Subject: Driverless shuttle for a customer site

We fit out and commission shuttles for a hospital campus and need a small autonomous passenger shuttle with no driver's place. The first order is ten a year. Price matters, but so does uptime: a middle-priced vehicle.

It carries four seated, belted riders with bags, 450 kg in all, at up to 40 km/h. The customer wants an open entrance without doors on both sides, at least 700 mm wide at a floor no higher than 500 mm. The garage allows 3.5 m length, 1.7 m width with wheels straight, and 2.6 m height. Its lift takes 1,050 kg empty. The body must turn within a 5 m radius. Laden, it must climb and hold on a 10 % ramp 30 m long.

It runs four hours on a charge at 2 kW average draw, outdoors in rain, from 0 to 50 °C. Our workshop gear is for 51.2 V nominal packs. The posts have type 2 plugs (IEC 62196) at 230 V, and eight hours are free at night.

A stop button or a computer fault must bring it to rest at 2.5 m/s² or more, laden on a dry road. Losing one low-voltage supply must not cost us steering or brakes. Shoulder belt anchorages must hold 6.75 kN each, with lap anchorages spaced to UN R14. It must notice people close to its corners and entrances.

Please take our stocked parts: 205/40 R17 tyres, VESA 75 displays, and lidars 103 mm in diameter and 72 mm high, on one 1/4-20 screw and two 4 mm pins. Fleet technicians must reach fuses, computer and isolator without removing bonded panels.

The builder is an ordinary small-series vehicle firm, with its own fabrication, machining and trim shops and outside suppliers for mouldings, castings, electronics, glass and coatings.

The designer's answer:

## What the campus asks of the chassis

I size for the limit: 1,050 kg empty plus 450 kg is 1,500 kg, half on each axle.

- **Ramp:** 1,500 × 9.81 × 0.10 = 1.47 kN, plus 0.22 kN rolling drag, is 1.69 kN. On a 300 mm tyre radius that is 507 N m.
- **Top speed:** 40 km/h is 354 rpm at the wheel.
- **Energy:** 4 h × 2 kW = 8 kWh.
- **Belts:** 6.75 kN forward at each shoulder guide.
- **Bump:** 3 g on a rear wheel is 375 × 9.81 × 3 = 11 kN.

## Where the big things go

| Choice | Taken | Alternative, and why it loses |
|---|---|---|
| Structure | Welded steel tube chassis and cage, bonded panels | A moulded shell needs large structural tools for ten a year, and new brackets are harder to add |
| Battery | Flat case under the floor | The front bay would hold only two of the four modules, in 680 of its 815 mm, and they would crowd out steering and brake units |
| Drive | One geared motor on a live rear axle | Two direct hub motors would each need 375 N m for the same peak |
| Steering | Front wheels only | A second steered axle doubles the rack and its driver; the front one already meets 5 m |
| Long panels | Metal | A 2.04 m ABS roof grows about 8 mm more than steel over 50 K; its end gaps are 3 to 4 mm |

The benches face each other over the axles, leaving the middle free for both entrances. The floor stack is 200 mm from road to pack, 142 for pack and mounts, 80 for rails and 18 for plywood and mat: 440 mm.

## Driving, and staying put

The 7.5 kW motor gives 24 N m rated and 70 N m peak. Gears of 54/17 and 68/19 make 11.4:1, so the axle gets 260 N m rated and 750 N m peak after losses. The ramp's 507 N m therefore uses peak torque. At 40 km/h the motor turns at 4,020 rpm.

Inboard of its link plates each axle tube, 60 × 4 mm, sees 11 kN × 185 mm = 2.04 kN m. Over 9,240 mm³ that is 221 MPa in S355, below yield; fatigue at the plates' welds has still to be worked out before release. End plates are faced and bored after welding, so that hubs and reducer line up.

A 45 N m spring brake on the reducer input holds 45 × 11.4 / 0.3 = 1.7 kN against the ramp's 1.47 kN. The rear calipers also have parking motors.

Four trailing links guide the axle. The lateral rod's fore-and-aft reach, 354 mm, nearly equals a link's 355 mm, so the axle rises almost without swaying.

## Steering and stopping without a driver

A 65 mm rack stroke turns the outer wheel about 27°. The body corner then sweeps about 4.3 m. I estimate 200 N m to turn each standing wheel. At full lock the levers are about 57 and 130 mm: 200/0.057 + 200/0.130 = 5.0 kN. The unit gives 24/0.0075 = 3.2 kN rated and 4.3 kN peak, so it reaches full lock only on the move.

An electric cylinder pushes a 19 mm tandem master cylinder. A safety stop needs 30 bar, or 850 N of its rated 2,000 N. With 48 mm front pistons, 38 mm rear ones behind the proportioning valve, pad friction of 0.38 and a 112 mm radius, the tyres give 4.3 kN: 2.9 m/s² at 1,500 kg.

Steering unit, brake cylinder, computer and safety relay each draw on two 12 V rails, one from the converter and one from an auxiliary battery.

## Belts on an open-sided cabin

Windows flank the backrests where belts would be anchored, so each bench has its own frame. Its posts are 60 × 40 × 5 mm tube. The guide stands 616 mm above the runner. About the front edge of the post's foot, the rear bolt sees 6.75 × 616/276 = 15 kN, or 178 MPa in an M12. The post's weakest section is through its lower screw holes: 2.97 kN m over 9,350 mm³ is 318 MPa, 10 % below yield. A 4 mm wall would leave 8,310 mm³ and 357 MPa there, right at yield; the fifth millimetre adds 1.2 kg to each bench. The front bench's runner spans 179 mm from the post's foot to the next beam: 4.16 × 179/455 = 1.64 kN m over 4,660 mm³ is 351 MPa. That too is right at yield, so the runners need a 4 mm wall instead of 3. Lap anchors are 405 mm apart; R14 asks for 350.

## Seeing over and under the roof

One lidar stands on the roof pod; another leans 18° forward. Both are carried by steel channels of the cage, so panel growth doesn't turn them. Four corner radars cover what stands below the beams. Two ceiling cameras on steel arms watch benches and entrances.

## How ten a year are made

| Pieces | Material | Process and its demand |
|---|---|---|
| Rails, posts, beams, links | S355 tube | Sawn or notched; square ends wherever possible |
| Door hoops, corner posts | S355 tube | Bent; large radii |
| Brackets, ribs, channels | S355 sheet | Laser, folded; holes kept off bends |
| Side frames | S355, 1 mm | Laser, rolled to one cylinder |
| Battery case, trays, roof | Aluminium 5052 | Laser, folded or rolled |
| Ends, fenders, pillars, pod | ABS, 4 mm | Thermoformed; draft, then trimmed |
| Liners, shelves, shields | ABS, 3 mm | Cut flat, some bent |
| Floor, decks, bench boards | Plywood | Routed |
| Panel shoes, ceiling blocks, sensor housings | PA12 | Printed; no tools |
| Cushions | Foam, leather | Cut, sewn, bonded |

Bought complete are transaxle, motor, hubs, dampers, steering and brake units, battery modules, glass, lamps and sensors.

## Cables and hoses that must move

Looms cross under the floor through bushed holes in the cross members, then rise behind the liners. Motor cables hang in a loop to the axle. Each front brake hose leaves a tab under its front rail, with slack for full lock. One rear hose reaches the axle, and a second runs along it.

## Building it, and getting back in

Weld and coat the frame; fit rack, front corners and rear axle; lift in the sealed battery from below; add trays, floor and benches. Liners follow, then side frames, roof, ends, fenders and glass. The pod and wheels go on last.

Fuse boxes and master switch stand behind the front bench hatch, the isolator behind the rear one. The computer is behind a service panel held by one screw, reached through the wheel bay. The pack's own fuse is inside the sealed battery, which has to be lowered for it: six bolts, three plugs and a screwed lid, but no bonded panel.

## Check against the brief

| Target | Verdict |
|---|---|
| 3.5 × 1.7 × 2.6 m | Met: 3.15 × 1.515 × 2.31 m, wheels straight |
| 1,050 kg empty | To be tested: 850 to 940 kg estimated |
| Four riders, 450 kg | Four belted places; load to be tested |
| 40 km/h | To be tested; with an estimated 110 N of air drag, (220 + 110) N × 11.1 m/s = 3.7 kW on the level |
| 10 % ramp, 30 m | Force and holding met; motor heating to be tested |
| 5 m turn | Met on the move: about 4.3 m |
| Floor 500, entrance 700 mm | Met: 440 and 812 mm, both sides |
| 4 h at 2 kW, 51.2 V | Voltage met; 51.2 V × 200 Ah = 10.2 kWh covers the 8 kWh when new, but what is left at 0 °C and with age must be worked out |
| Eight-hour charge, type 2 | Met: 10.2 kWh / 2 kW = 5.1 h, plus losses; near 0 °C the cells may take less current, which their maker must state |
| 2.5 m/s² stop | 2.9 calculated; to be tested |
| One supply lost | Two feeds provided, but not shown on the converter alone: it gives 966 W, and steering unit, brake cylinder and computer can draw 400 + 400 + 228 = 1,028 W. It must be larger, or the drivers must limit their power; then to be tested |
| Belts 6.75 kN, R14 spacing | Spacing met; strength to be tested, posts calculated 10 % below yield, front runners at yield until thickened |
| People at corners, entrances | To be tested, also beside turned front wheels |
| Rain, 0 to 50 °C | To be tested |
| Tyres, displays, lidars | Met for tyres, lidars and the main screen; missed for the small touch panel, which is bonded on, without VESA holes, and must give way to a VESA 75 display on a screwed plate; whether the stock has a touch model that fits beside the window must be checked |
| Technician access | Met for fuse boxes and isolator; the pack's own fuse needs the battery lowered, but no bonded panel removed; branch fuses, deep behind the rear hatch, and computer and auxiliary battery's fuse, through the wheel bay, to be tested |
| Ten a year, middle price | Processes suit ten; not costed, and uptime is open until service intervals and spares are planned |

I accept these weak spots, save where a change is named:

- Motor and reducer, about 44 kg, ride unsprung.
- There is no anti-lock; the front tyres lock first. Wheel-speed sensors must let the brake cylinder ease off when they do. This need is missed: the sensors' place behind the front uprights, leads that follow full lock, and how far the cylinder eases off have to be worked out.
- If the motor brake clamps on the move, the rear wheels may lock on a wet road. A single winding could fail and do that, so the brake has two, each fed from its own 12 V rail by its own lead. Both together release it, and either keeps it released; that must be tested hot. With one dead, the brake may not release at the next start.
- The steering can't reach full lock with the vehicle standing, and at lock the front tyres swing outside the body. The computer straightens them before it stops for riders, and halts if anyone is beside a turned wheel; the corner radars miss that spot, so the ceiling cameras' view of it must be tested.
- Of the wheel angles, only front toe can be adjusted.
- The ABS headliner is bonded to steel across 1.5 m and may belly when hot. Over 50 K it grows 5.9 mm more than the steel, which alone would let it hang nearly 60 mm at the middle and cut off the ceiling cameras' view of the entrances. A printed block under each camera's arm therefore holds it up beside the lens; between there and the roof bows it may still belly, by nearly 30 mm, until it gets a sliding joint at the bows.

The model below doesn't have these yet:

- Needed before release: wheel-speed sensors, 4 mm bench runners, and a larger converter or power limits in the drivers.
- Can follow: VESA touch display, sliding joint for the headliner.

design.py (build123d, millimetres) builds the pieces and their assembly, and ends with product, the parts list, where each made piece names the folder of its shop programs. Its other words: bodies: what moves as one, the first standing still; joins: how the copies of a body hold; joints: a tree, each at 0 in the pose drawn; stops: copies that meet at the end of a range; loops: pins that close a linkage; couples: gears, screws, belts and cables; rolls: how it runs on the floor; springs: their two ends; cables: drawn only; order: each copy with the way it comes from, and how far; show: about six seconds of the product at work; along: threaded on before the wire is fixed; bends: pressed aside as the other moves; carries: the load of its use; yearly: how many are made in a year; spec: the ratings, loads, sizes and flows of such a product; drives: what moves each axis; tools: tool points with their payload. Part 1 of 6:

FILE: design.py
"""Autonomous shuttle pod: a welded tube chassis and cage under bonded panels, steered and braked by wire.

The nose points to -x and the left side is -y. The body is the same at both ends, so a body piece is drawn
at the rear left; half a turn about z puts it at the front right, and its mirrored twin serves the other two corners.
"""

import math
from bisect import bisect
from collections import defaultdict
from contextlib import contextmanager
from functools import cache

from build123d import *


# ---------------------------------------------------------------- main sizes
AXLE_X = 910
HALF_TRACK = 655
TYRE_R = 300
AXLE_Z = TYRE_R
FLOOR_Z = 440
SILL_Z = 210

# ---------------------------------------------------------------- body surface
# All sizes are those of the bond line: painted panels and glass lie outside it, the dark frames inside.
SKIN = 4
# The long panels must grow with the cage as a laminate would, so they are metal: aluminium on elastic tape for roof and spine, steel for the side frames
ROOF_SHEET, FRAME_SHEET = 2, 1
BOND, BOND_W = SKIN - ROOF_SHEET, 22  # the roof's tape; 50 K of warming moves each end of the roof 0.6 on the cage
ROOF_PLAY = 2  # the roof stops this much short of its seams
GAP = 2  # round glass and flap
SEAM = 1  # between painted panels
EDGE_BREAK = 0.3  # of cut sheet that a hand can meet, on both faces
LAP = 12  # of a dark frame under a painted panel
SIDE_R, WAIST_Y, WAIST_Z = 11300, 718, 900  # each side is one shallow cylinder
EAVE_Z, EAVE_R = 1834, 128  # where the side rounds into the roof
ROOF_X = 1020  # seam between roof and corner pillars
BELT_Z = 1040  # seam under the corner pillars
BROW_Z, BROW_POWER, BROW_LEAN = 1000, 5.5, 0.025  # the ends above the belt: a leaning superellipse
TOP_REACH = 30  # depth of the end's curve in plan, at the roof
CROWN = 0.38  # the share of that depth that is the bow of the end face
PILLOW = 150  # width over which a fender swells from its edge
SWELL_FADE = 1100  # beyond the axle it fades over this length, which is the draft of the end shells
END_ROWS = [  # z, half length, depth of the end's curve in plan, width of the corner, swell of the fenders
    (180, 1460, 270, 230, 14),
    (300, 1512, 285, 230, 26),
    (420, 1545, 295, 230, 35),
    (560, 1566, 300, 230, 38),
    (660, 1567, 295, 230, 36),
    (760, 1545, 265, 220, 27),
    (860, 1512, 205, 200, 13),
    (940, 1500, 175, 191, 2),
    (BROW_Z, 1498, 170, 190, 0),
]

# Outlines are corners (u, v) or (u, v, radius): x and z on the sides, y and z on the ends.
ARCH_R, ARCH_Z = 372, 297
WINDOW_X, WINDOW_TOP = 590, 1820
WINDOW_REAR = [(1250, WINDOW_TOP, 255), (1310, 1400, 900), (1270, 1005, 300)]
WINDOW_FOOT = (WINDOW_X, 835)
WINDOW_SLOPE = (WINDOW_REAR[-1][1] - WINDOW_FOOT[1]) / (WINDOW_REAR[-1][0] - WINDOW_X)
WINDOW = [(WINDOW_X, WINDOW_TOP, 6), *WINDOW_REAR, (*WINDOW_FOOT, 85)]
WINDOW_CLEAR = [(695, 1772, 15), (1205, 1772, 215), (1258, 1400, 900), (1225, 1050, 260), (695, 905, 70)]
FENDER_KNEE = 470
FENDER_EDGE = [(505, 170), (442, 380, 300), (FENDER_KNEE, WINDOW_FOOT[1] - (WINDOW_X - FENDER_KNEE) * WINDOW_SLOPE, 400)]
FENDER_SEAM = [(1335, BELT_Z + 40), (1335, 745, 260), (1060, 560)]
DOOR_TOP = 1775
DOOR = [(406, FLOOR_Z), (406, 670, 200), (570, 845, 150), (570, DOOR_TOP, 80)]
SCREEN_Y, SCREEN_TOP = 522, 1728
SCREEN_FOOT = [(SCREEN_Y, 955, 60), (0, 922, 4000), (-SCREEN_Y, 955, 60)]
SCREEN_CLEAR = [(475, 1670, 30), (475, 1000, 50), (0, 972, 4000), (-475, 1000, 50), (-475, 1670, 30)]
BROW_CLEAR = [(460, 1765, 20), (460, 1850, 20), (-460, 1850, 20), (-460, 1765, 20)]
END_FRAME_Y, END_FRAME_Z = 550, 895
PANE_RIVETS, PLUG_HOLE = [(0, 1686), (200, 1686), (400, 1686), (497, 1350), (497, 1020), (327, 965)], 6  # in one half of a windscreen's dark border
APRON_Z = 248  # lower edge of the painted end shells
VALANCE_X, VALANCE_TOP = 1290, 438
VALANCE_CUT = [(480, APRON_Z - 40), (245, 412, 130), (-245, 412, 130), (-480, APRON_Z - 40)]
LAMP_Y, LAMP_Z, LAMP_D = 530, 683, 210
FOG_Y, FOG_Z, FOG_D, FOG_TAIL, FOG_SLOT = 605, 390, 88, 465, 28
STRIP_Y, STRIP_W, STRIP_Z = 600, 40, (965, 1800)
TAIL_LAMP = (400, 590, 650)  # half its width, bottom, top
FLAP_X, FLAP_Z, FLAP_D = 1148, 757, 136

# ---------------------------------------------------------------- chassis and cage
RAIL, POST, BEAM, SEAT_RAIL, BAR = (40, 80, 3), (40, 40, 2), (40, 40, 3), (60, 40, 3), (30, 30, 2)  # width, height, wall
HALF = POST[0] / 2
MAT, PLY = 3, 15
RAIL_TOP = FLOOR_Z - MAT - PLY
RAIL_BOTTOM = RAIL_TOP - RAIL[1]
KEEL_Z = 200  # underside of the lowest tubes and of the battery
BULKHEAD_X, SILL_Y, BATTERY_Y, BEARER_X = 500, 680, 470, 160
CABIN_X = BULKHEAD_X - HALF
FRONT_RAIL_Y, REAR_RAIL_Y, RAIL_END = 260, 360, 1385
TRAY_Z = RAIL_TOP + RAIL[1]
SEAT_Z = 695  # underside of the seat frame; a rear tyre reaches 675 when the axle rolls from stop to stop
DECK_Z = SEAT_Z + BEAM[1]
SEAT_RAIL_Y = 681
BEAM_Y = SEAT_RAIL_Y - SEAT_RAIL[0] / 2
END_BEAM_X, END_BEAM_Y, BUMPER_Y = RAIL_END - HALF, 690, 420
LOWER_RAIL_END = 1130
HOOP_X, HOOP_BEND, HEADER_Z = 630, 120, 1802
CORNER_Y, CORNER_BEND, CEILING_Z = 585, 330, 1897
BOW_X, STRINGER_Y, CEILING_LAMP_Y, BROW_BAR_Z = (760, 1000), 150, 440, 1715
LOOM_X, LOOM_Y, LOOM_Z = 592, 641, 655  # where looms leave the bays and rise behind the liners
SHIELD_Z = TRAY_Z + 1
BENCH_Y = 405  # of the runners and posts that carry a backrest
TRAY_SCREWS = {-1: ((560, 850), (970, 1300)), 1: ((560, 850), (1220, 1315))}  # along the front and the rear rails
FLOOR_SCREWS, SILL_SCREWS, BATTERY_BOLTS = (-330, 330), (-300, 0, 300), (-380, 0, 380)
BASE_SCREW_Y, LATCH_Y = 595, 430
ARCH_SCREWS, ARCH_RIB_Y, EARTH_Y, SHOE_BOLT_Y = (666, 696), 658.5, 150, 70
CHANNEL_T, CHANNEL_X, FLANGE_X, TAPE = 2, 260, (985, 1061), 3  # the steel under the spine, and under the roof's end seams
RIVET_NUTS, CLINCH_HOLE = {6: (9, 14), 8: (11, 17)}, 8.7  # hole and length, by thread; the hole of an M6 clinch nut

# ---------------------------------------------------------------- suspension, steering and brakes
PIVOT_H, PIVOT_W, CHEEK = 35, 50, 5  # a pivot bracket: height of its hole, gap, sheet
EYE_D, EYE_W, BUSH_D, SLEEVE_D = 40, 40, 32, 18
CUP_D, CUP_H, BALL_SEAT = 54, 36, 40
STUD_REACH = 30  # from a ball's centre to the plate that it is bolted to
TAPER_D, TAPER, BOSS_D, BOSS_L = 18, 1 / 8, 28, 20  # a ball stud's 1:8 taper, and the welded boss that it locks in
FORK_PLAY = 0.4  # of a sleeve between the cheeks, which its bolt draws in
PIVOT_Y = FRONT_RAIL_Y + HALF + PIVOT_H
WISHBONES = {  # shift along x for the caster, pivot's z, ball's y and z, half the span of the eyes, tube
    "Lower": (-8, KEEL_Z + HALF, 600, 195, 150, 30),
    "Upper": (8, RAIL_TOP + 23, 560, 420, 160, 25),
}
LEG_WALL, LEG_AIM, LEG_SPLAY = 3, 10, 8
PERCH_AT, PERCH_SIZE = 186, (150, 235, 8)  # the damper's place along a lower wishbone; its plate
UPRIGHT_Y, PLATE = 630, 12
HUB_BOLTS, CALIPER_BOLTS = 40, (100, 55)
WHEEL_FACE, STUD_CIRCLE, RIM_D, DISC_D = HALF_TRACK + 40, 114.3, 466, 260  # 17 x 7J, ET40, five M12 x 1.5 studs
STEER_ARM, TIE_OUTER, TIE_INNER = 130, (545, 280), (290, 302)
RACK_X, RACK_TRAVEL, RACK_FLAT, PINION_R, PINION_Y = -AXLE_X + STEER_ARM, 65, 8, 7.5, -120
PINION_X = RACK_X + RACK_FLAT + PINION_R + 0.5
RACK_FEET = [(x, y) for x in (-17, 17) for y in (-165, 165)]
RACK_PLATE = 6
WORM_RATIO, WORM_AT = 16, (-54.5, 42)
DAMPER_L, SPRING_SEAT, SPRING_L, SPRING_MEAN = 430, 110, 220, 76
SPRINGS = {"Front": (12, 5, 252), "Rear": (11, 8, 272)}  # wire, active coils, free length
LINK_Y, LINK_DZ, LINK_D = BATTERY_Y, 80, 30
LINK_X = BULKHEAD_X + HALF + PIVOT_H
REAR_DAMPER = (AXLE_X + 85, SEAT_Z - PIVOT_H - DAMPER_L)
LATERAL_Y, LATERAL_Z = 350, 240  # the lateral rod slants back by a link's length, so the axle rises without swaying
AXLE_TUBE, CASE_HALF, FLANGE, FLANGE_CIRCLE = (60, 4), 70, (130, 12), 104
TRUMPET_Y, FACING_STOCK = 200, 3  # the reducer's flanges; a welded axle end stands upright in the mill, which takes this much off each end plate
FLANGE_BOLTS = [(FLANGE_CIRCLE / 2 * math.cos(a * math.pi / 6), FLANGE_CIRCLE / 2 * math.sin(a * math.pi / 6)) for a in range(1, 12, 2)]
AXLE_PILOT, MOTOR_PILOT, PILOT_PLAY = (46, 6), (100, 3), 0.04  # spigots, diameter and length: of reducer and hubs; of motor and motor brake
MOTOR_BRAKE, MOTOR_BRAKE_CIRCLE = (165, 68), 145
MOTOR_BRAKE_BOLTS = [(MOTOR_BRAKE_CIRCLE / 2 * math.cos(a * math.pi / 3), MOTOR_BRAKE_CIRCLE / 2 * math.sin(a * math.pi / 3)) for a in (0, 2, 4)]
GEAR_LEAN, GEARS = 25, ((2, 17, 54), (2.5, 19, 68))  # module, pinion, wheel
LAY_AT = GEARS[1][0] * sum(GEARS[1][1:]) / 2
MOTOR_AT = LAY_AT + GEARS[0][0] * sum(GEARS[0][1:]) / 2
MOTOR_BOLTS = [(96 * math.cos(a * math.pi / 3), 96 * math.sin(a * math.pi / 3)) for a in (1, 2, 4, 5)]
STABILISER_D, STABILISER_BEND, STABILISER_X, STABILISER_EYES, STABILISER_DIP = SLEEVE_D, 50, 610, (685, 830), 62
COLLAR = (32, 12)
HOSE_X, HOSE_Z, HOSE_HOLE = -985, 395, (-1075, 212)  # a front hose: its tab under the rail, and its hole in the tray
BRAKE_X, BRAKE_H, BRAKE_FOOT, BRAKE_SHEET, BRAKE_BOLTS, BRAKE_STROKE = -1010, 55, 42, 6, 34, 30

# ---------------------------------------------------------------- battery and electronics
ALU = 3
PACK_X, PACK_Y, PACK_WALL, PACK_EAR, STRIP_T, LID = 460, 440, 5, 12, 12, 2
GASKET, LIMITER = 3, (10.5, 20, 2)  # the lid's gasket is squeezed down to six washers
PACK_TOP = RAIL_BOTTOM - STRIP_T - LID - LIMITER[2]
MODULE, LEDGE, TERMINAL_H = (340, 400, 118), (36, 80), 94  # the terminals stand on a ledge at each end, well under the lid
LID_LIP, LID_LINER, LID_SCREWS = 16, 1, (-440, -190, 190, 440)
MODULE_X, MODULE_Y = (-275, 75), 210
MANAGER_AT, FUSE_AT = (340, 200), (340, -198)
MODULE_FEET, MANAGER_FEET, FUSE_FEET = (150, 180), (0, 100), (0, 50)  # half the spacing of their screws
PACK_PLUGS, PACK_VENT = ((-150, 20), (130, 20), (180, 12)), (-300, 12)  # y, thread; the plugs: plus, minus, and the manager's CAN
PACK_RIBS, RIB_TOP = (-100, 255), 280
LANES, LANE_D, RISER_X = range(-90, 91, 20), 16, 566  # the looms' holes through both cross members, and up through the trays
GLAND_Z, POWER_HOLE, MARKER_LANES = 270, 22, (-200, -180)
TRAYS = {  # from x, to x, half width
    "Computer tray": (-877, -525, FRONT_RAIL_Y + HALF),
    "Brake tray": (-1340, -943, FRONT_RAIL_Y + HALF),
    "Inverter tray": (525, 885, REAR_RAIL_Y + HALF),
    "Charger tray": (1195, 1340, REAR_RAIL_Y + HALF),
}
UNITS = {  # tray, middle, size, half the spacing of its screws, cooling fins, terminals
    "Computer": ("Brake tray", (-1235, 112), (150, 250, 100), (55, 105), 12, 8),
    "Router": ("Computer tray", (-800, 175), (110, 100, 45), (40, 0), 0, 2),
    "Auxiliary battery": ("Brake tray", (-1235, -125), (135, 200, 145), (50, 80), 0, 2),
    "Master switch": ("Computer tray", (-600, -25), (60, 60, 60), (20, 0), 0, 3),
    "Fuse box": ("Computer tray", (-615, 70), (150, 100, 55), (60, 0), 0, 7),
    "Backup fuse box": ("Computer tray", (-670, 215), (140, 56, 50), (50, 0), 0, 10),
    "Battery separator": ("Computer tray", (-738, 94), (70, 50, 45), (24, 0), 0, 2),
    "Safety relay": ("Computer tray", (-670, 155), (135, 45, 95), (40, 0), 0, 9),
    "Inverter": ("Inverter tray", (705, 150), (230, 275, 85), (100, 120), 0, 11),
    "Contactor": ("Inverter tray", (650, -130), (80, 65, 75), (28, 0), 0, 4),
    "Isolator": ("Inverter tray", (615, -285), (76, 76, 70), (29, 0), 0, 2),
    "Branch fuses": ("Inverter tray", (800, -170), (100, 70, 55), (38, 0), 0, 4),
    "Charger": ("Charger tray", (1268, -145), (118, 340, 90), (40, 150), 16, 5),
    "Converter": ("Charger tray", (1268, 190), (118, 220, 65), (40, 90), 10, 4),
}
KNOB_D = 40  # of the isolator and the master switch
FUSE_CAP = 18  # the terminal fuse stands this much above the auxiliary battery's post
RESERVOIR_AT, RESERVOIR_Z, RESERVOIR_FEET = (-570, 195), (92, 135), (0, 25)
RADAR, RADAR_AT, RADAR_TURN, RADAR_FEET = (22, 66, 55), (1458, 375, 442), 40, (0, 20)  # size; place, behind the shell; turned outward
STEERING_SCREWS = [(40, -35), (40, 35), (-20, -50)]
BOARD, BOARD_AT, BOARD_HOLES, STANDOFF = (110, 80, 1.6), (-615, -170), (50, 35), 12
HOOD, HOOD_EARS, PLUG_PITCH = (126, 126, 42), 74, 16
HOOD_SLOT, PIN_Z = (84, 26), STANDOFF + BOARD[2] + 5

# ---------------------------------------------------------------- cabin and roof
LINER, LINER_Y, LINER_TOP = 3, 628, 1812
COVE_Y, COVE_R = 520, 69
DECK, BOARD_T, PAD, COVER = 12, 18, 72, 1.5
DECK_TOP = DECK_Z + DECK
PAN_X, PAN_H, BENCH_HALF = (485, 985), BEAM[1] + ALU, 562
SEAT_BOLTS, T_NUT, T_NUT_SEAT = (550, 845), (10, 15), (23, 2)  # along a runner; a nut's barrel, and the recess for its flange
BACK_LEAN, BACK_AT, BACK_H = 12, (1155, 0, 1097), 500  # the middle of the back of the backrest's board
HATCH, HATCH_OPENING, HATCH_SCREW_Z = (560, 458, 710), (535, 485, 685), 470
SHELF_X, SHELF_Z, SHELF_Y = 1265, 935, 562
SCREEN_Z, VESA = 1650, 75
SKIRT = [(430, SILL_Z + 2), (392, 345, 30)]
MARKER, MARKER_Z = (210, 18), 382
SILL_LEAN, SILL_TOP_Y = 3, 708.4
SPINE, SPINE_Y, SPINE_X, SPINE_R, SPINE_DROP = 4, 235, 1052, 522, 28
POD_TOP, POD_X, POD_Y = 2145, (505, 345), (215, 185)
POD_RECESS = [(400, 1990), (300, 2100, 60)]
TURRET_D, TURRET_DRUM, TURRET_H, TURRET_SCREWS = 250, 58, 95, 70
ANTENNA_X, INERTIAL_X, HUB_X = 290, 130, -130
INERTIAL, INERTIAL_FEET = (80, 60, 32), (28, 18)
CAMERA_W, CAMERA_L = 28, 26
RECEIVER, RECEIVER_AT = (100, 70, 30), (130, -110)  # under the pod
DOOR_CAMERA_Y, CAMERA_LIFT, CAMERA_ARM = 490, 3, (20, 20, 2)  # in the ceiling: each looks down on the benches, and out through its opening at the sill and the ground beside it
LIDAR_D, LIDAR_H, LIDAR_LEAN, LIDAR_PINS = 103, 72, 18, 44.45  # a puck on one 1/4-20 screw and two 4 mm pins
POD_POSTS, POST_D, WEDGE_EARS = (215, 100), 16, 104
PLINTH, PLINTH_X, WEDGE_AT = (200, 180, 34), -25, (-50, 0, 80)  # the front lidar's mount, from its two screws

X, Y, Z = Vector(1, 0, 0), Vector(0, 1, 0), Vector(0, 0, 1)
SIDE, END = Plane.XZ, Plane.YZ  # sketches for the left side and the rear end
FAR = 2000
UP = (Align.CENTER, Align.CENTER, Align.MIN)
DOWN = (Align.CENTER, Align.CENTER, Align.MAX)


# ---------------------------------------------------------------- sketch helpers
def sin(angle):
    return math.sin(math.radians(angle))


def cos(angle):
    return math.cos(math.radians(angle))


def tan(angle):
    return math.tan(math.radians(angle))


def slant(rise, run):
    return math.degrees(math.atan2(rise, run))


def trace(corners, closed=False):
    """Lines through the corners, rounded where a corner has a radius."""
    points = [Vector(*c[:2]) for c in corners]
    stops = []
    for k, (p, corner) in enumerate(zip(points, corners)):
        if len(corner) < 3 or not closed and k in (0, len(points) - 1):
            stops.append((p,))
            continue
        back, on = (points[k - 1] - p).normalized(), (points[(k + 1) % len(points)] - p).normalized()
        half, r = back.get_angle(on) / 2, corner[2]
        stops.append((p + back * r / tan(half), p + (back + on).normalized() * (r / sin(half) - r), p + on * r / tan(half)))
    edges = []
    for k, stop in enumerate(stops):
        if len(stop) == 3:
            edges.append(Edge.make_three_point_arc(*stop))
        if (closed or k + 1 < len(stops)) and (stop[-1] - (ahead := stops[(k + 1) % len(stops)][0])).length > 1e-6:
            edges.append(Edge.make_line(stop[-1], ahead))
    return Wire(edges)


def outline(corners, grow=0):
    """The face inside the corners, larger all round by grow."""
    area = sum(a[0] * b[1] - a[1] * b[0] for a, b in zip(corners, [*corners[1:], corners[0]]))
    wire = trace(corners if area > 0 else corners[::-1], closed=True)
    return Face(wire.offset_2d(grow, kind=Kind.INTERSECTION) if grow else wire)


def both_ways(corners):
    """The corners and their mirror image about the v axis."""
    return [*corners, *[(-c[0], *c[1:]) for c in corners[::-1]]]


def spread(middle, half):
    """The two or four places round a middle."""
    return sorted({(middle[0] + a * half[0], middle[1] + b * half[1]) for a in (1, -1) for b in (1, -1)})


def disc(u, v, d):
    return Face(Wire.make_circle(d / 2)).moved(Location((u, v)))


def prism(face, plane, start, end):
    """The face, drawn on the plane, from start to end along the plane's normal."""
    return Solid.extrude(plane.offset(start).location * face, plane.z_dir * (end - start))


def block(xs, ys, zs):
    (x0, x1), (y0, y1), (z0, z1) = sorted(xs), sorted(ys), sorted(zs)
    return Solid.make_box(x1 - x0, y1 - y0, z1 - z0, Plane((x0, y0, z0)))


def cut_edges(sheet, thickness):
    """Where the two faces of a sheet meet its outline and its openings, round holes apart."""
    normals = defaultdict(list)
    for face in sheet.faces():
        for edge in face.edges():
            if edge.length > 1.2 * thickness and not edge.is_closed:
                normals[edge].append(face.normal_at(edge @ 0.5))
    return [edge for edge, (a, b) in normals.items() if a.get_angle(b) > 45]


def rod(d, start, end):
    way = Vector(end) - Vector(start)
    return Solid.make_cylinder(d / 2, way.length, Plane(start, z_dir=way))


def turned(corners):
    """A solid of revolution about z through corners (radius, z)."""
    return Solid.revolve(Plane.XZ.location * outline(corners), 360, Axis.Z)


def at(origin, z=Z, x=None):
    """A place: the piece's origin and the ways that its z and x point."""
    z = Vector(z).normalized()
    x = Vector(x) if x is not None else (X if abs(z.X) < 0.9 else Y)
    return Plane(Vector(origin), x_dir=x - z * x.dot(z), z_dir=z).location


# ---------------------------------------------------------------- the body's surface
def side_y(z, out=0):
    """Half the width of the body's side at height z, so far outside the bond line."""
    return WAIST_Y - SIDE_R + math.sqrt((SIDE_R + out) ** 2 - (z - WAIST_Z) ** 2)


EAVE_LEAN = math.degrees(math.asin((EAVE_Z - WAIST_Z) / SIDE_R))
EAVE_CENTRE = (side_y(EAVE_Z) - EAVE_R * cos(EAVE_LEAN), EAVE_Z - EAVE_R * sin(EAVE_LEAN))
ROOF_Z = EAVE_CENTRE[1] + EAVE_R
ROOF_RUN = EAVE_Z + EAVE_R * math.radians(90 - EAVE_LEAN)  # height, measured on round the eave


def row_at(z):
    """The sizes of END_ROWS at any height, on a smooth curve through the rows."""
    rows = END_ROWS
    k = min(max(bisect([r[0] for r in rows], z) - 1, 0), len(rows) - 2)
    a, b = rows[k], rows[k + 1]
    before, after = rows[max(k - 1, 0)], rows[min(k + 2, len(rows) - 1)]
    h = b[0] - a[0]
    t = (z - a[0]) / h
    sizes = []
    for i in range(1, 5):
        p, q = (b[i] - before[i]) / (b[0] - before[0]), (after[i] - a[i]) / (after[0] - a[0]) * (after is not b)
        sizes.append((1 + 2 * t) * (1 - t) ** 2 * a[i] + t * (1 - t) ** 2 * h * p + t * t * (3 - 2 * t) * b[i] + t * t * (t - 1) * h * q)
    return sizes


@cache
def fender_edge():
    wire = trace([(532, 80), *FENDER_EDGE[1:], (1800, WINDOW_FOOT[1] + (1800 - WINDOW_X) * WINDOW_SLOPE)])
    return [tuple(p)[:2] for p in wire.positions([k / 240 for k in range(241)])]


def swell(x, z):
    """0 at a fender's edge, rising like a pillow to 1."""
    edge = fender_edge()
    k = min(range(len(edge) - 1), key=lambda i: (edge[i][0] + edge[i + 1][0] - 2 * x) ** 2 + (edge[i][1] + edge[i + 1][1] - 2 * z) ** 2)
    (ax, az), (bx, bz) = edge[k], edge[k + 1]
    inside = ((x - ax) * (bz - az) - (z - az) * (bx - ax)) / math.hypot(bx - ax, bz - az) + 1
    return 1 - max(1 - inside / PILLOW, 0) ** 3 if inside > 0 else 0.6 * math.tanh(5 * inside / PILLOW)


def surface(run, turn, x0):
    """A point of the bond line. run: the height; turn: 0 at x0, 1 where the corner begins, 2 where it ends, 3 in the middle."""
    if run <= EAVE_Z:
        z, width = run, side_y(run)
    else:
        angle = EAVE_LEAN + math.degrees((run - EAVE_Z) / EAVE_R)
        z, width = EAVE_CENTRE[1] + EAVE_R * sin(angle), EAVE_CENTRE[0] + EAVE_R * cos(angle)
    length, reach, corner, bulge = row_at(min(z, BROW_Z))
    start = length - reach
    if z > BROW_Z:
        full = math.sqrt(max(1 - ((z - BROW_Z) / (ROOF_Z - BROW_Z)) ** BROW_POWER, 0))
        start = ROOF_X + (start - BROW_LEAN * (z - BROW_Z) - ROOF_X) * full
        reach = TOP_REACH + (reach - TOP_REACH) * full
    bow = min(CROWN * reach, CROWN * END_ROWS[-1][2] + 0.1 * (reach - END_ROWS[-1][2]))
    if turn <= 1:
        x, y = x0 + (start - x0) * turn, width
    else:
        angle = 90 * min(turn - 1, 1)
        y = (width - corner) * min(3 - turn, 1) + corner * cos(angle)
        x = start + (reach - bow * (y / width) ** 2) * sin(angle)
    if bulge > 0:
        y *= 1 + bulge * swell(x, z) * (1 - (math.hypot(max(x - AXLE_X, 0), 100) - 100) / SWELL_FADE) / width
    return Vector(x, y, z)


def loft_body(out, runs, x0, side_steps, surface=surface):
    """One end of the body as a solid from x0 on, so far outside the bond line, lofted through level sections."""
    turns = [k / side_steps for k in range(side_steps)] + [1 + k / 12 for k in range(12)] + [2, 2.05, 2.1, 2.17, 2.25, 2.4, 2.6, 2.8, 3]
    spine = [surface(runs[len(runs) // 2], t, x0) for t in turns]
    steps = [(b - a).length for a, b in zip(spine, spine[1:])]
    marks = [sum((steps + steps[::-1])[:k]) for k in range(2 * len(turns) - 1)]
    sections = []
    for run in runs:
        half = []
        for turn in turns:
            point = surface(run, turn, x0)
            along = surface(run, turn + 0.002, x0) - surface(run, turn - 0.002, x0)
            rising = surface(min(run + 1, ROOF_RUN), turn, x0) - surface(run - 1, turn, x0)
            normal = Z if run == ROOF_RUN else rising.cross(along).normalized()
            moved = point + normal * out
            half.append(Vector(moved.X if turn else x0, moved.Y, point.Z if run in (runs[0], runs[-1]) and run != ROOF_RUN else moved.Z))
        points = half + [Vector(p.X, -p.Y, p.Z) for p in half[-2::-1]]
        sections.append(Wire([Edge.make_spline(points, parameters=marks), Edge.make_line(points[-1], points[0])]))
    return Solid.make_loft(sections)


LOWER_SECTIONS = (range(170, 1101, 30), 400, 30)


@cache
def lower_body(out):
    return loft_body(out, *LOWER_SECTIONS)


@cache
def upper_body(out):
    eave = [ROOF_RUN - 16 * k for k in range(15, -1, -1)]
    return loft_body(out, [*range(770, 1150, 30), *range(1170, 1700, 55), 1710, 1740, 1765, *eave], ROOF_X - 60, 10)


def panel(body, inner, outer, region):
    """What lies in the region between two surfaces of the body."""
    return (body(outer) & region) - body(inner)


def side_wall(inner, outer):
    """The left side's cylinder between two depths."""
    zs = (100, WAIST_Z, 1900)
    a, b = ([Vector(-side_y(z, out), z) for z in zs] for out in (inner, outer))
    edges = [Edge.make_three_point_arc(*a), Edge.make_line(a[2], b[2]), Edge.make_three_point_arc(*b[::-1]), Edge.make_line(b[0], a[0])]
    return prism(Face(Wire(edges)), END, -FAR, FAR)


def other_hand(part):
    with BuildPart() as twin:
        add(part.mirror(Plane.XZ))
    return twin.part


# ---------------------------------------------------------------- painted panels
WINDOW_HOLE = outline([(ROOF_X - 200, WINDOW_TOP), *WINDOW_REAR, (ROOF_X - 200, WINDOW_FOOT[1] + (ROOF_X - 200 - WINDOW_X) * WINDOW_SLOPE)])
ARCH = disc(AXLE_X, ARCH_Z, 2 * ARCH_R)
FENDER_ZONE = outline([*FENDER_SEAM, (AXLE_X, 100), (300, 100), (300, BELT_Z + 40)])
PAINTED = outline([*FENDER_EDGE, *WINDOW_REAR[:0:-1], WINDOW_REAR[0][:2], (1700, WINDOW_TOP), (1700, FENDER_EDGE[0][1])])
FENDER = ((PAINTED & FENDER_ZONE) - ARCH) & outline([(0, SILL_Z), (FAR, SILL_Z), (FAR, BELT_Z), (0, BELT_Z)])
FLAP_HOLE = disc(FLAP_X, FLAP_Z, FLAP_D + 2 * GAP)
SCREEN_HOLE = outline([(SCREEN_Y, FAR + 100), *SCREEN_FOOT, (-SCREEN_Y, FAR + 100)])


def fog_outline(way, grow=0):
    """A small round lamp with a tail toward the middle."""
    r, w = FOG_D / 2 + grow, FOG_SLOT / 2 + grow
    tail = outline([(way * FOG_Y, FOG_Z - w), (way * FOG_Y, FOG_Z + w), (way * (FOG_TAIL - w), FOG_Z + w, w), (way * (FOG_TAIL - w), FOG_Z - w, w)])
    return (disc(way * FOG_Y, FOG_Z, 2 * r) + tail).face()


FOG_HOLES = [disc(way * FOG_Y, FOG_Z, FOG_D - 16) for way in (1, -1)]
LAMP_HOLES = [disc(way * LAMP_Y, LAMP_Z, LAMP_D - 16) for way in (1, -1)]
STRIP_LEAD_Z = 1000
STRIP_HOLES = [disc(way * STRIP_Y, STRIP_LEAD_Z, 14) for way in (1, -1)]


@cache
def make_fender_a():
    with BuildPart() as fender:
        add(panel(lower_body, 0, SKIN, prism(FENDER.face(), SIDE, 600, 800)))
    return fender.part


def make_fender_b():
    return other_hand(make_fender_a())


def make_charge_fender():
    """Front left: fender B with the opening for the flap."""
    with BuildPart() as fender:
        add(make_fender_b())
        extrude(SIDE * FLAP_HOLE, -FAR, mode=Mode.SUBTRACT)
    return fender.part


def make_charge_flap():
    with BuildPart() as flap:
        add(panel(lower_body, 0, SKIN, prism(disc(FLAP_X, FLAP_Z, FLAP_D), SIDE, -800, -600)))
    return flap.part


TAIL_LEAD = disc(0, sum(TAIL_LAMP[1:]) / 2, 14)


@cache
def end_shell():
    """Nose or tail, wrapping round to the wheel arches."""
    with BuildPart() as shell:
        add(panel(lower_body, 0, SKIN, block((1080, FAR), (-FAR, FAR), (APRON_Z, BELT_Z))))
        extrude(SIDE * (FENDER_ZONE + ARCH).face(), FAR, both=True, mode=Mode.SUBTRACT)
        for opening in (SCREEN_HOLE, outline(VALANCE_CUT), *STRIP_HOLES):
            extrude(END * opening, FAR, dir=X, mode=Mode.SUBTRACT)
    return shell.part


def pierced(part, openings):
    with BuildPart() as shell:
        add(part)
        for opening in openings:
            extrude(END * opening, FAR, dir=X, mode=Mode.SUBTRACT)
    return shell.part


def make_nose_shell():
    return pierced(end_shell(), LAMP_HOLES + FOG_HOLES)


def make_tail_shell():
    return pierced(end_shell(), [TAIL_LEAD])


@cache
def make_rear_valance():
    with BuildPart() as valance:
        add(panel(lower_body, -SKIN, 0, block((VALANCE_X, FAR), (-FAR, FAR), (SILL_Z, VALANCE_TOP))))
    return valance.part


def make_front_valance():
    return pierced(make_rear_valance(), FOG_HOLES)


@cache
def make_corner_pillar_a():
    with BuildPart() as pillar:
        add(panel(upper_body, 0, SKIN, block((ROOF_X + SEAM, FAR), (-SCREEN_Y, -FAR), (BELT_Z + SEAM, FAR + 100))))
        extrude(SIDE * WINDOW_HOLE, FAR, mode=Mode.SUBTRACT)
    return pillar.part


def make_corner_pillar_b():
    return other_hand(make_corner_pillar_a())


def pane_seat(y, z):
    """On the outside of the rear windscreen, pointing out of it."""
    on = lambda y, z: surface(z, 3 - y / surface(z, 2, ROOF_X).Y, ROOF_X)
    normal = (on(y + 1, z) - on(y - 1, z)).cross(on(y, z + 1) - on(y, z - 1)).normalized()
    return at(on(y, z) + normal * SKIN, normal, Y)


PANE_SEATS = [pane_seat(y, z) for y, z in both_ways(PANE_RIVETS)[:-1]]


@cache
def make_end_frame():
    """The dark surround that the windscreen, the brow pane and the pillars are bonded to."""
    with BuildPart() as frame:
        add(panel(upper_body, -SKIN, 0, block((ROOF_X + TOP_REACH + LAP, FAR), (-END_FRAME_Y, END_FRAME_Y), (END_FRAME_Z, FAR + 100))))
        for opening in (SCREEN_CLEAR, BROW_CLEAR):
            extrude(END * outline(opening), FAR, dir=X, mode=Mode.SUBTRACT)
        with Locations(PANE_SEATS):
            Hole(PLUG_HOLE / 2, 3 * SKIN)
    return frame.part


SIDE_FRAME_Z = 414
SIDE_FRAME = both_ways([(490, SIDE_FRAME_Z), (500, 640, 200), (620, 790, 200), (1280, 992, 300), (1322, 1400, 900), (1261, WINDOW_TOP + LAP, 262)])
DOORWAY = outline(both_ways([(DOOR[0][0], 300), *DOOR[1:]]))


def side_frame_face(border):
    windows = [outline([(way * c[0], *c[1:]) for c in WINDOW_CLEAR]) for way in (1, -1)]
    return (outline(border) - DOORWAY - windows).face()


@cache
def make_side_frame():
    """The dark frame round the opening and behind both side windows."""
    with BuildPart() as frame:
        add(side_wall(-SKIN, FRAME_SHEET - SKIN))
        extrude(SIDE * side_frame_face(SIDE_FRAME), FAR, dir=-Y, mode=Mode.INTERSECT)
        covered = trace(SIDE_FRAME)  # the rim lies under fenders, pillars and roof
        chamfer([edge for edge in cut_edges(frame, FRAME_SHEET) if covered.distance_to(((edge @ 0.5).X, (edge @ 0.5).Z)) > 1], EDGE_BREAK)
    return frame.part


def side_tape(face, out=0):
    """Elastic, between a side frame and what is bonded to it"""
    with BuildPart() as tape:
        add(side_wall(FRAME_SHEET - SKIN, out))
        extrude(SIDE * face, FAR, dir=-Y, mode=Mode.INTERSECT)
    return tape.part


@cache
def make_window_tape_a():
    rounded = [(WINDOW_X, WINDOW_TOP, 30), *WINDOW[1:]]
    return side_tape((outline(WINDOW, -GAP) - outline(rounded, -GAP - BOND_W)).face())


def make_window_tape_b():
    return other_hand(make_window_tape_a())


@cache
def make_lap_tape_a():
    """Under the edges of a fender and a corner pillar."""
    covered = outline([*FENDER_EDGE, *WINDOW_REAR[::-1], (ROOF_X + SEAM, WINDOW_TOP), (ROOF_X + SEAM, FAR), (FAR, FAR), (FAR, FENDER_EDGE[0][1])])
    return side_tape((outline(SIDE_FRAME) & covered).face())


def make_lap_tape_b():
    return other_hand(make_lap_tape_a())


def make_eave_tape():
    return side_tape(outline(both_ways([(ROOF_X - ROOF_PLAY, WINDOW_TOP + 1), (ROOF_X - ROOF_PLAY, WINDOW_TOP + LAP - 1)])), BOND)


def bent_section(path, thickness):
    """The section of a sheet that lies to the left of a path of corners, each rounded to the path's own radius."""
    points = [Vector(*c[:2]) for c in path]
    ways = [(b - a).normalized() for a, b in zip(points, points[1:])]
    far = []
    for k, (p, corner) in enumerate(zip(points, path)):
        a, b = ways[max(k - 1, 0)], ways[min(k, len(ways) - 1)]
        q = p + Z.cross(a + b) * thickness / (1 + a.dot(b))
        far.append((q.X, q.Y, *[r - math.copysign(thickness, a.cross(b).Z) for r in corner[2:]]))
    return outline([*path, *far[::-1]])


EAVE_CORNER = EAVE_CENTRE[0] + (EAVE_R + BOND) * tan(45 - EAVE_LEAN / 2)
ROOF_EDGE = STRINGER_Y - BOND_W / 2
ROOF_PATH = [(-EAVE_CORNER - (ROOF_Z + BOND - WINDOW_TOP) * tan(EAVE_LEAN), WINDOW_TOP), (-EAVE_CORNER, ROOF_Z + BOND, EAVE_R + BOND), (-ROOF_EDGE, ROOF_Z + BOND)]
FRONT_LIDAR_X = -980
HUB_GLANDS, DOOR_GLANDS, LIDAR_GLAND = [(0, -20), (0, 0), (0, 20)], [(45, -60), (45, 60)], (FRONT_LIDAR_X + 15, 0)  # for the sensors' cables
ROOF_GLANDS = [*HUB_GLANDS, *DOOR_GLANDS, LIDAR_GLAND]


def make_roof_half():
    """The spine covers the gap between the halves."""
    with BuildPart() as roof:
        extrude(END * bent_section(ROOF_PATH, ROOF_SHEET), ROOF_X - ROOF_PLAY, both=True)
        chamfer(cut_edges(roof, ROOF_SHEET), EDGE_BREAK)
    return roof.part


def make_hoop_tape():
    """Under a roof half, along its stringer and both hoops"""
    outer, inner, reach = HOOP_X + BOND_W / 2, HOOP_X - BOND_W / 2, 530
    with BuildPart() as tape:
        with BuildSketch(Plane.XY.offset(ROOF_Z)):
            add(outline(both_ways([(outer, -ROOF_EDGE), (outer, -reach), (inner, -reach), (inner, -ROOF_EDGE - BOND_W)])))
        extrude(amount=BOND)
    return tape.part


# ---------------------------------------------------------------- glass and lamps, bought to size
@cache
def make_side_window_a():
    with BuildPart() as pane:
        add(side_wall(0, SKIN))
        extrude(SIDE * outline(WINDOW, -GAP), FAR, dir=-Y, mode=Mode.INTERSECT)
    return pane.part


def make_side_window_b():
    return other_hand(make_side_window_a())


@cache
def make_windscreen():
    with BuildPart() as pane:
        shape = outline([(SCREEN_Y, SCREEN_TOP), *SCREEN_FOOT, (-SCREEN_Y, SCREEN_TOP)], -GAP)
        add(panel(upper_body, 0, SKIN, prism(shape, END, ROOF_X, FAR)))
        with Locations(PANE_SEATS):  # wide, so that no rivet bears on the edge of the glass
            Hole(PLUG_HOLE / 2 + 2, 2 * SKIN)
    return pane.part


@cache
def make_brow_pane():
    with BuildPart() as pane:
        add(panel(upper_body, 0, SKIN, block((ROOF_X + GAP, FAR), (GAP - SCREEN_Y, SCREEN_Y - GAP), (SCREEN_TOP + GAP, FAR + 100))))
    return pane.part


@cache
def make_light_strip_a():
    low, high = STRIP_Z
    with BuildPart() as strip:
        shape = outline([(-STRIP_Y + way * STRIP_W / 2, z, STRIP_W / 2 - 1) for way, z in ((1, low), (1, high), (-1, high), (-1, low))])
        add(panel(upper_body, SKIN, 2 * SKIN, prism(shape, END, ROOF_X, FAR)))
    return strip.part


def make_light_strip_b():
    return other_hand(make_light_strip_a())


# ---------------------------------------------------------------- chassis and cage
def tube_section(size):
    w, h, wall = size
    with BuildSketch() as section:
        RectangleRounded(w, h, 2 * wall)
        RectangleRounded(w - 2 * wall, h - 2 * wall, wall, mode=Mode.SUBTRACT)
    return section.sketch


def box_tube(size, length, top=(), bench=(), beside=(), across=()):
    """Along x about its middle. Holes for rivet nuts: M6 at (x, y) in the top wall, M8 there for a bench, M6 in the wall toward -y. across: for looms."""
    w, h, wall = size
    seats = [(6, Pos(x, y, h / 2)) for x, y in top] + [(8, Pos(x, 0, h / 2)) for x in bench] + [(6, at((x, -w / 2, 0), -Y)) for x in beside]
    with BuildPart() as tube:
        extrude(END * tube_section(size), length / 2, both=True)
        for thread, seat in seats:
            with Locations(seat):
                Cylinder(RIVET_NUTS[thread][0] / 2, wall + 1, align=DOWN, mode=Mode.SUBTRACT)
        for x in across:
            with Locations(at((x, 0, 0), Y)):
                Cylinder(LANE_D / 2, w, mode=Mode.SUBTRACT)
    return tube.part


def bent_tube(section, path):
    with BuildPart() as tube:
        start = path.order_edges()[0]
        sweep(Plane(start @ 0, z_dir=start % 0, x_dir=path_normal(path)) * section, path)
    return tube.part


def path_normal(path):
    return next(edge for edge in path.edges() if edge.geom_type == GeomType.CIRCLE).normal()


RAIL_MIDDLE = (BULKHEAD_X + HALF + RAIL_END) / 2
SEAT_RAIL_MIDDLE = (CABIN_X + END_BEAM_X - HALF) / 2


def make_cross_member():
    return box_tube(RAIL, 2 * (SILL_Y - HALF), across=[*LANES, *MARKER_LANES])


def make_sill_rail():
    return box_tube(RAIL, 2 * (BULKHEAD_X + HALF), top=[(x, 0) for x in SILL_SCREWS], across=[0])


def make_battery_rail():
    return box_tube(RAIL, 2 * CABIN_X, top=[(x, 0) for x in FLOOR_SCREWS], across=[0])


def make_floor_bearer():
    return box_tube(BAR, 2 * (BATTERY_Y - HALF))


def end_rail(end):
    """Its x runs toward the vehicle's end."""
    return box_tube(RAIL, RAIL_END - BULKHEAD_X - HALF, top=[(x - RAIL_MIDDLE, 0) for pair in TRAY_SCREWS[end] for x in pair])


def make_front_rail():
    return end_rail(-1)


def make_rear_rail():
    return end_rail(1)


def make_lower_rail():
    return box_tube(BEAM, LOWER_RAIL_END - BULKHEAD_X - HALF)


def make_lower_tie():
    return box_tube(BEAM, 2 * (FRONT_RAIL_Y - HALF))


def make_drop_post():
    return box_tube(BEAM, RAIL_BOTTOM - KEEL_Z)


def make_lower_post():
    return box_tube(BEAM, RAIL_TOP - KEEL_Z - BEAM[1])


def make_bulkhead_post():
    return box_tube(BEAM, SEAT_Z - RAIL_TOP)


def make_seat_post():
    return box_tube(BEAM, SEAT_Z - TRAY_Z, beside=[0])


def make_damper_post():
    return box_tube(BEAM, SEAT_Z - TRAY_Z)


def make_seat_beam():
    return box_tube(BEAM, 2 * BEAM_Y, bench=(-BENCH_Y, BENCH_Y), beside=(-BASE_SCREW_Y, BASE_SCREW_Y))


def make_damper_beam():
    return box_tube(SEAT_RAIL, 2 * BEAM_Y, bench=(-BENCH_Y, BENCH_Y))


def make_seat_rail():
    """Lies with its top wall down."""
    return box_tube(SEAT_RAIL, END_BEAM_X - HALF - CABIN_X, top=[(AXLE_X - SEAT_RAIL_MIDDLE, y - SEAT_RAIL_Y) for y in ARCH_SCREWS])


def make_end_beam():
    return box_tube(BEAM, 2 * END_BEAM_Y)


def make_bumper_beam():
    return box_tube(RAIL, 2 * BUMPER_Y, top=spread((0, 0), (EARTH_Y, 0)) + spread((0, 0), (SHOE_BOLT_Y, 0)))


def make_battery_strip():
    with BuildPart() as strip:
        Box(2 * PACK_X - 80, 30, STRIP_T, align=UP)
        with Locations([(x, 0, STRIP_T) for x in BATTERY_BOLTS]):
            Hole(5)
        with Locations([(x, 0, STRIP_T) for x in LID_SCREWS[1:-1]]):  # room for the heads of the lid's screws
            Hole(7)
    return strip.part


def hoop_path():
    """Up the side's cylinder, round the eave and across under the roof, in y and z."""
    radius, centre = SIDE_R - SKIN - HALF, Vector(WAIST_Y - SIDE_R, WAIST_Z)
    on = lambda angle, r=radius: centre + Vector(cos(angle), sin(angle)) * r
    top = math.degrees(math.asin((ROOF_Z - HALF - HOOP_BEND - WAIST_Z) / (radius - HOOP_BEND)))
    low = math.degrees(math.asin((DECK_Z + 85 - WAIST_Z) / radius))
    foot = on(low) + Vector(sin(low), -cos(low)) * (85 + HALF * sin(low))
    pole = on(top, radius - HOOP_BEND)
    bend = [on(top), pole + Vector(cos(45), sin(45)) * HOOP_BEND, pole + Y * HOOP_BEND]
    half = [(foot, on(low)), (on(low), on(2), on(top)), bend]
    flip = lambda points: [Vector(-p.X, p.Y) for p in points[::-1]]
    runs = [*half, (bend[2], *flip(bend[2:])), *map(flip, half[::-1])]
    return END * Wire([Edge.make_line(*run) if len(run) == 2 else Edge.make_three_point_arc(*run) for run in runs])


def make_door_hoop():
    return bent_tube(tube_section(POST), hoop_path())


HEADER_HOLE = 550


def make_header():
    """Lies with its y pointing up; a loom passes through each end."""
    return box_tube(POST, 2 * (HOOP_X - HALF), across=(-HEADER_HOLE, HEADER_HOLE))


def corner_path():
    z = CEILING_Z + BAR[1] / 2
    return SIDE * trace([(END_BEAM_X, DECK_Z), (END_BEAM_X, z, CORNER_BEND), (HOOP_X + HALF, z)])


def make_corner_post():
    return bent_tube(tube_section(BAR), corner_path())


def make_roof_bow():
    return box_tube(BAR, 2 * CORNER_Y - BAR[0])


def make_roof_stringer():
    return box_tube(BAR, 2 * (HOOP_X - HALF))


def make_camera_arm():
    """Reaches out from a stringer, so that a door camera keeps its aim whatever the headliner does."""
    return box_tube(CAMERA_ARM, DOOR_CAMERA_Y - STRINGER_Y)


BROW_BAR_X = END_BEAM_X - CORNER_BEND + math.sqrt(CORNER_BEND**2 - (BROW_BAR_Z - CEILING_Z - BAR[1] / 2 + CORNER_BEND) ** 2)
PIVOT_PATH = [(EYE_D / 2, PIVOT_W / 2 + CHEEK), (-PIVOT_H, PIVOT_W / 2 + CHEEK, 2.5 * CHEEK), (-PIVOT_H, -PIVOT_W / 2 - CHEEK, 2.5 * CHEEK), (EYE_D / 2, -PIVOT_W / 2 - CHEEK)]


def make_pivot_bracket():
    """Its bolt lies on z; its base is toward -x."""
    with BuildPart() as bracket:
        extrude(SIDE * bent_section(PIVOT_PATH, CHEEK), EYE_D / 2, both=True)
        fillet(bracket.edges().filter_by(Axis.Z).group_by(Axis.X)[-1], EYE_D / 2 - 2)
        Cylinder(6.15, FAR, mode=Mode.SUBTRACT)
    return bracket.part

def make_rack_plate():
    with BuildPart() as plate:
        with BuildSketch():
            RectangleRounded(70, 2 * FRONT_RAIL_Y + 10, 5)
            with Locations(RACK_FEET):
                Circle(4.5, mode=Mode.SUBTRACT)
        extrude(amount=RACK_PLATE)
        chamfer(cut_edges(plate, RACK_PLATE), EDGE_BREAK)
    return plate.part


def make_hose_tab():
    """Hangs from a front rail, and keeps the brake hose near the steering axis. Its origin is the hose."""
    with BuildPart() as tab:
        with BuildSketch():
            add(outline(both_ways([(16, -16, 15), (16, RAIL_TOP - HOSE_Z)])))
            Circle(LANE_D / 2, mode=Mode.SUBTRACT)
        extrude(amount=-ALU)
    return tab.part


RADAR_SCREWS = [(way * RADAR_FEET[1] * -sin(RADAR_TURN), way * RADAR_FEET[1] * cos(RADAR_TURN)) for way in (1, -1)]


def make_radar_plate():
    """Welded to a bumper beam's face; turned over for the other side."""
    with BuildPart() as plate:
        with BuildSketch():
            root = RAIL_END + 2 * HALF - RADAR_AT[0]
            add(outline([(root, -38), (30, -38, 10), (30, 38, 10), (root, 38)]))
            with Locations(RADAR_SCREWS):
                Circle(3.3, mode=Mode.SUBTRACT)
        extrude(amount=ALU / 2, both=True)
    return plate.part


SCREEN_AT = (BROW_BAR_X - BAR[0] / 2 - CHEEK, 0, SCREEN_Z)


def make_screen_arm():
    """Welded to the middle of the rear brow bar, behind and above the riders' heads. Its origin is the middle of the screen's back."""
    with BuildPart() as arm:
        with BuildSketch():
            add(outline(both_ways([(52, -52, 8), (52, BROW_BAR_Z + 10 - SCREEN_Z, 8)])))
            with GridLocations(VESA, VESA, 2, 2):  # VESA 75
                Circle(2.25, mode=Mode.SUBTRACT)
        extrude(amount=-CHEEK)
    return arm.part


INLET_Y, INLET_Z, INLET_SCREWS = 695, DECK_Z + 44, 42


def make_inlet_bracket():
    with BuildPart() as bracket:
        with BuildSketch():
            add(outline([(54, DECK_Z - INLET_Z), (54, 42, 10), (-54, 42, 10), (-54, DECK_Z - INLET_Z)]))
            Circle(28, mode=Mode.SUBTRACT)
            with GridLocations(2 * INLET_SCREWS, 0, 2, 1):
                Circle(CLINCH_HOLE / 2, mode=Mode.SUBTRACT)
        extrude(amount=CHEEK)
    return bracket.part


# ---------------------------------------------------------------- what ties the skins to the steel
SHOE_Y, SHOE_WALL, SHOE_LIP, BACKING = 180, 4, 8, 20  # half the width of a shoe; how far one backs each side of a seam


def make_bumper_shoe():
    """Bolted on a bumper beam; the end shell is bonded to its face, so a push on the shell goes into the beam."""
    face, low, high = RAIL_END + 2 * HALF, VALANCE_TOP + 4, TRAY_Z + SHOE_LIP
    with BuildPart() as shoe:
        add(block((face, FAR), (-SHOE_Y, SHOE_Y), (low, high)) & lower_body(0))
        for y0, y1 in ((SHOE_WALL - SHOE_Y, -62), (-58, 58), (62, SHOE_Y - SHOE_WALL)):
            add(block((face + SHOE_WALL, FAR), (y0, y1), (0, high - SHOE_WALL)) & lower_body(-SKIN), mode=Mode.SUBTRACT)
        add(block((RAIL_END + 5, face + SHOE_WALL), (-SHOE_BOLT_Y - 20, SHOE_BOLT_Y + 20), (TRAY_Z, high)))
        with Locations([(RAIL_END + HALF, way * SHOE_BOLT_Y, high) for way in (1, -1)]):
            Hole(3.5)
    return shoe.part


def make_brow_shoe():
    """Straddles a brow bar; the end frame is bonded to it between its two openings."""
    face, half = BROW_BAR_X + BAR[0] / 2, BAR[1] / 2 + 0.5  # with room for the bead
    with BuildPart() as shoe:
        add(block((face - 20, FAR), (-SHOE_Y, SHOE_Y), (BROW_BAR_Z - half - SHOE_WALL, BROW_BAR_Z + half + SHOE_WALL)) & upper_body(-SKIN))
        add(block((0, face), (-FAR, FAR), (BROW_BAR_Z - half, BROW_BAR_Z + half)), mode=Mode.SUBTRACT)
        for y0, y1 in ((SHOE_WALL - SHOE_Y, -62), (-58, 58), (62, SHOE_Y - SHOE_WALL)):
            add(block((face + SHOE_WALL, FAR), (y0, y1), (BROW_BAR_Z - half, FAR)) & upper_body(-2 * SKIN), mode=Mode.SUBTRACT)
    return shoe.part


@cache
def make_seam_shoe_a():
    """Backs the butt seam between fender and end shell, and stands on the seat rail."""
    seam = Face(Wire(trace(FENDER_SEAM).offset_2d(BACKING).edges()))
    band = (seam & outline([(0, 625), (FAR, 625), (FAR, 995), (0, 995)])) - disc(AXLE_X, ARCH_Z, 2 * ARCH_R + 30)
    foot = seam & outline([(0, SEAT_Z + 4), (FAR, SEAT_Z + 4), (FAR, DECK_Z - 4), (0, DECK_Z - 4)])
    web = Face(Wire(trace(FENDER_SEAM).offset_2d(SHOE_WALL).edges())) & outline([(0, DECK_Z - 10), (FAR, DECK_Z - 10), (FAR, FAR), (0, FAR)])
    with BuildPart() as shoe:
        add(prism(band.face(), SIDE, SEAT_RAIL_Y - 30, 800) & lower_body(0))
        add((prism(outline([(0, 0), (FAR, 0), (FAR, FAR), (0, FAR)]), SIDE, 0, 800) - prism((foot + web).face(), SIDE, SEAT_RAIL_Y + SEAT_RAIL[0] / 2, 800)) & lower_body(-SKIN), mode=Mode.SUBTRACT)
    return shoe.part


def make_seam_shoe_b():
    return other_hand(make_seam_shoe_a())


@cache
def make_corner_shoe_a():
    """Backs the belt seam from the side frame round to the end frame, and is braced from the corner post."""
    low, high, half = BELT_Z - BACKING, BELT_Z + BACKING, BAR[0] / 2
    with BuildPart() as shoe:
        add(panel(lower_body, -SKIN, -0.17, block((ROOF_X, FAR), (-END_FRAME_Y - 1, -FAR), (low, high))))
        extrude(SIDE * outline(SIDE_FRAME, 1), FAR, dir=-Y, mode=Mode.SUBTRACT)
        add(block((END_BEAM_X - half, FAR), (half - CORNER_Y, -FAR), (BELT_Z - 3, BELT_Z + 3)) & lower_body(-SKIN / 2))
        add(block((END_BEAM_X - half, END_BEAM_X + half + SHOE_WALL), (half - CORNER_Y, -CORNER_Y - half - SHOE_WALL), (low, high)))
        add(block((0, END_BEAM_X + half), (0, -CORNER_Y - half), (low, high)), mode=Mode.SUBTRACT)
    return shoe.part


def make_corner_shoe_b():
    return other_hand(make_corner_shoe_a())


CHANNEL_Y, CHANNEL_TOP = STRINGER_Y - BAR[0] / 2, ROOF_Z + SKIN
CHANNEL_PATH = both_ways([(CHANNEL_Y, CEILING_Z + BAR[1]), (CHANNEL_Y, CHANNEL_TOP, 2 * CHANNEL_T + 0.5)])


def roof_channel(start, end, *holes):
    """Lies between the roof halves, and the spine is bonded on it."""
    with BuildPart() as channel:
        add(prism(bent_section(CHANNEL_PATH, CHANNEL_T), END, start, end))
        for d, spots in holes:
            with Locations([(x, y, CHANNEL_TOP) for x, y in spots]):
                Hole(d / 2, CHANNEL_T)
    return channel.part


def make_sensor_channel():
    """Welded between the stringers; the pod's posts and the inertial unit are screwed to it."""
    return roof_channel(-CHANNEL_X, CHANNEL_X, (6.6, POST_HOLES + INERTIAL_HOLES), (15, HUB_GLANDS + DOOR_GLANDS))


def make_end_channel():
    """Welded to a hoop and two bows; the front one carries the front lidar. Drawn for the front."""
    return roof_channel(2 - ROOF_X, -HOOP_X - HALF, (RIVET_NUTS[6][0], WEDGE_HOLES), (15, [LIDAR_GLAND]))


def under_the_roof(depth):
    """A path so far under the roof, from a channel out and round the eave, to just above the side frame; its left is inward."""
    r, sweep, tail = EAVE_R - depth, 80, 6
    corner = Vector(-EAVE_CENTRE[0] - r * tan(sweep / 2), ROOF_Z - depth)
    tip = corner - Vector(cos(sweep), sin(sweep)) * (r * tan(sweep / 2) + tail)
    return [(-CHANNEL_Y, corner.Y), (corner.X, corner.Y, r), (tip.X, tip.Y)]


def roof_band(depth, thickness, width=FLANGE_X[1] - FLANGE_X[0]):
    with BuildPart() as band:
        extrude(END * bent_section(under_the_roof(depth), thickness), width / 2, both=True)
    return band.part


def make_roof_flange():
    """Under the seam where the roof meets brow pane and pillar; all three are bonded to it."""
    return roof_band(TAPE, CHANNEL_T)


def make_roof_tape():
    return roof_band(0, TAPE)


def make_roof_end_tape():
    """A second layer, under the end of a roof half."""
    return roof_band(-BOND, BOND, BOND_W)


# ---------------------------------------------------------------- wishbones, knuckles, links and axle
def make_eye():
    with BuildPart() as eye:
        Cylinder(EYE_D / 2, EYE_W)
        Hole(BUSH_D / 2)
        chamfer(eye.edges().filter_by(GeomType.CIRCLE), 0.6)
    return eye.part


def make_ball_cup():
    with BuildPart() as cup:
        Cylinder(CUP_D / 2, CUP_H)
        Hole(BALL_SEAT / 2)
        chamfer(cup.edges().filter_by(GeomType.CIRCLE), 0.6)
    return cup.part


def wishbone_length(which):
    _, pivot_z, ball_y, ball_z, *_ = WISHBONES[which]
    return math.hypot(ball_y - PIVOT_Y, ball_z - pivot_z)


def leg_plane(which):
    """A leg in its wishbone, whose pivot is x and whose ball lies on y."""
    start = Vector(WISHBONES[which][4] + LEG_SPLAY, 0)
    return Plane(start, x_dir=Vector(LEG_AIM, wishbone_length(which)) - start, z_dir=Z)


def leg_notches(which):
    """Diameter, a point and the axis of each notch, as the leg sees them."""
    see = leg_plane(which).to_local_coords
    return [(EYE_D, Vector(), see(X) - see(Vector())), (CUP_D, see(Y * wishbone_length(which)), Z)]


def notched_tube(d, wall, start, end, notches):
    with BuildPart() as tube:
        with BuildSketch(END.offset(start)):
            Circle(d / 2)
            Circle(d / 2 - wall, mode=Mode.SUBTRACT)
        extrude(amount=end - start)
        for notch, point, axis in notches:
            with Locations(at(point, axis)):
                Cylinder(notch / 2, 3 * notch, rotation=(0, 0, 180 * (point.X < 1)), mode=Mode.SUBTRACT)
    return tube.part


def wishbone_leg(which):
    notches = leg_notches(which)
    return notched_tube(WISHBONES[which][5], LEG_WALL, 0, notches[1][1].X, notches)


def make_lower_leg():
    return wishbone_leg("Lower")


def make_upper_leg():
    return wishbone_leg("Upper")


def make_damper_perch():
    near, far, thick = PERCH_SIZE
    span, length = WISHBONES["Lower"][4] + LEG_SPLAY, wishbone_length("Lower")
    with BuildPart() as plate:
        extrude(outline(both_ways([(span + (LEG_AIM - span) * y / length + 4, y, 4) for y in (near, far)])), thick, dir=Z)
    return plate.part


LOWER_LUG_Z = WISHBONES["Lower"][3] + STUD_REACH
UPPER_LUG_Z = WISHBONES["Upper"][3] - STUD_REACH
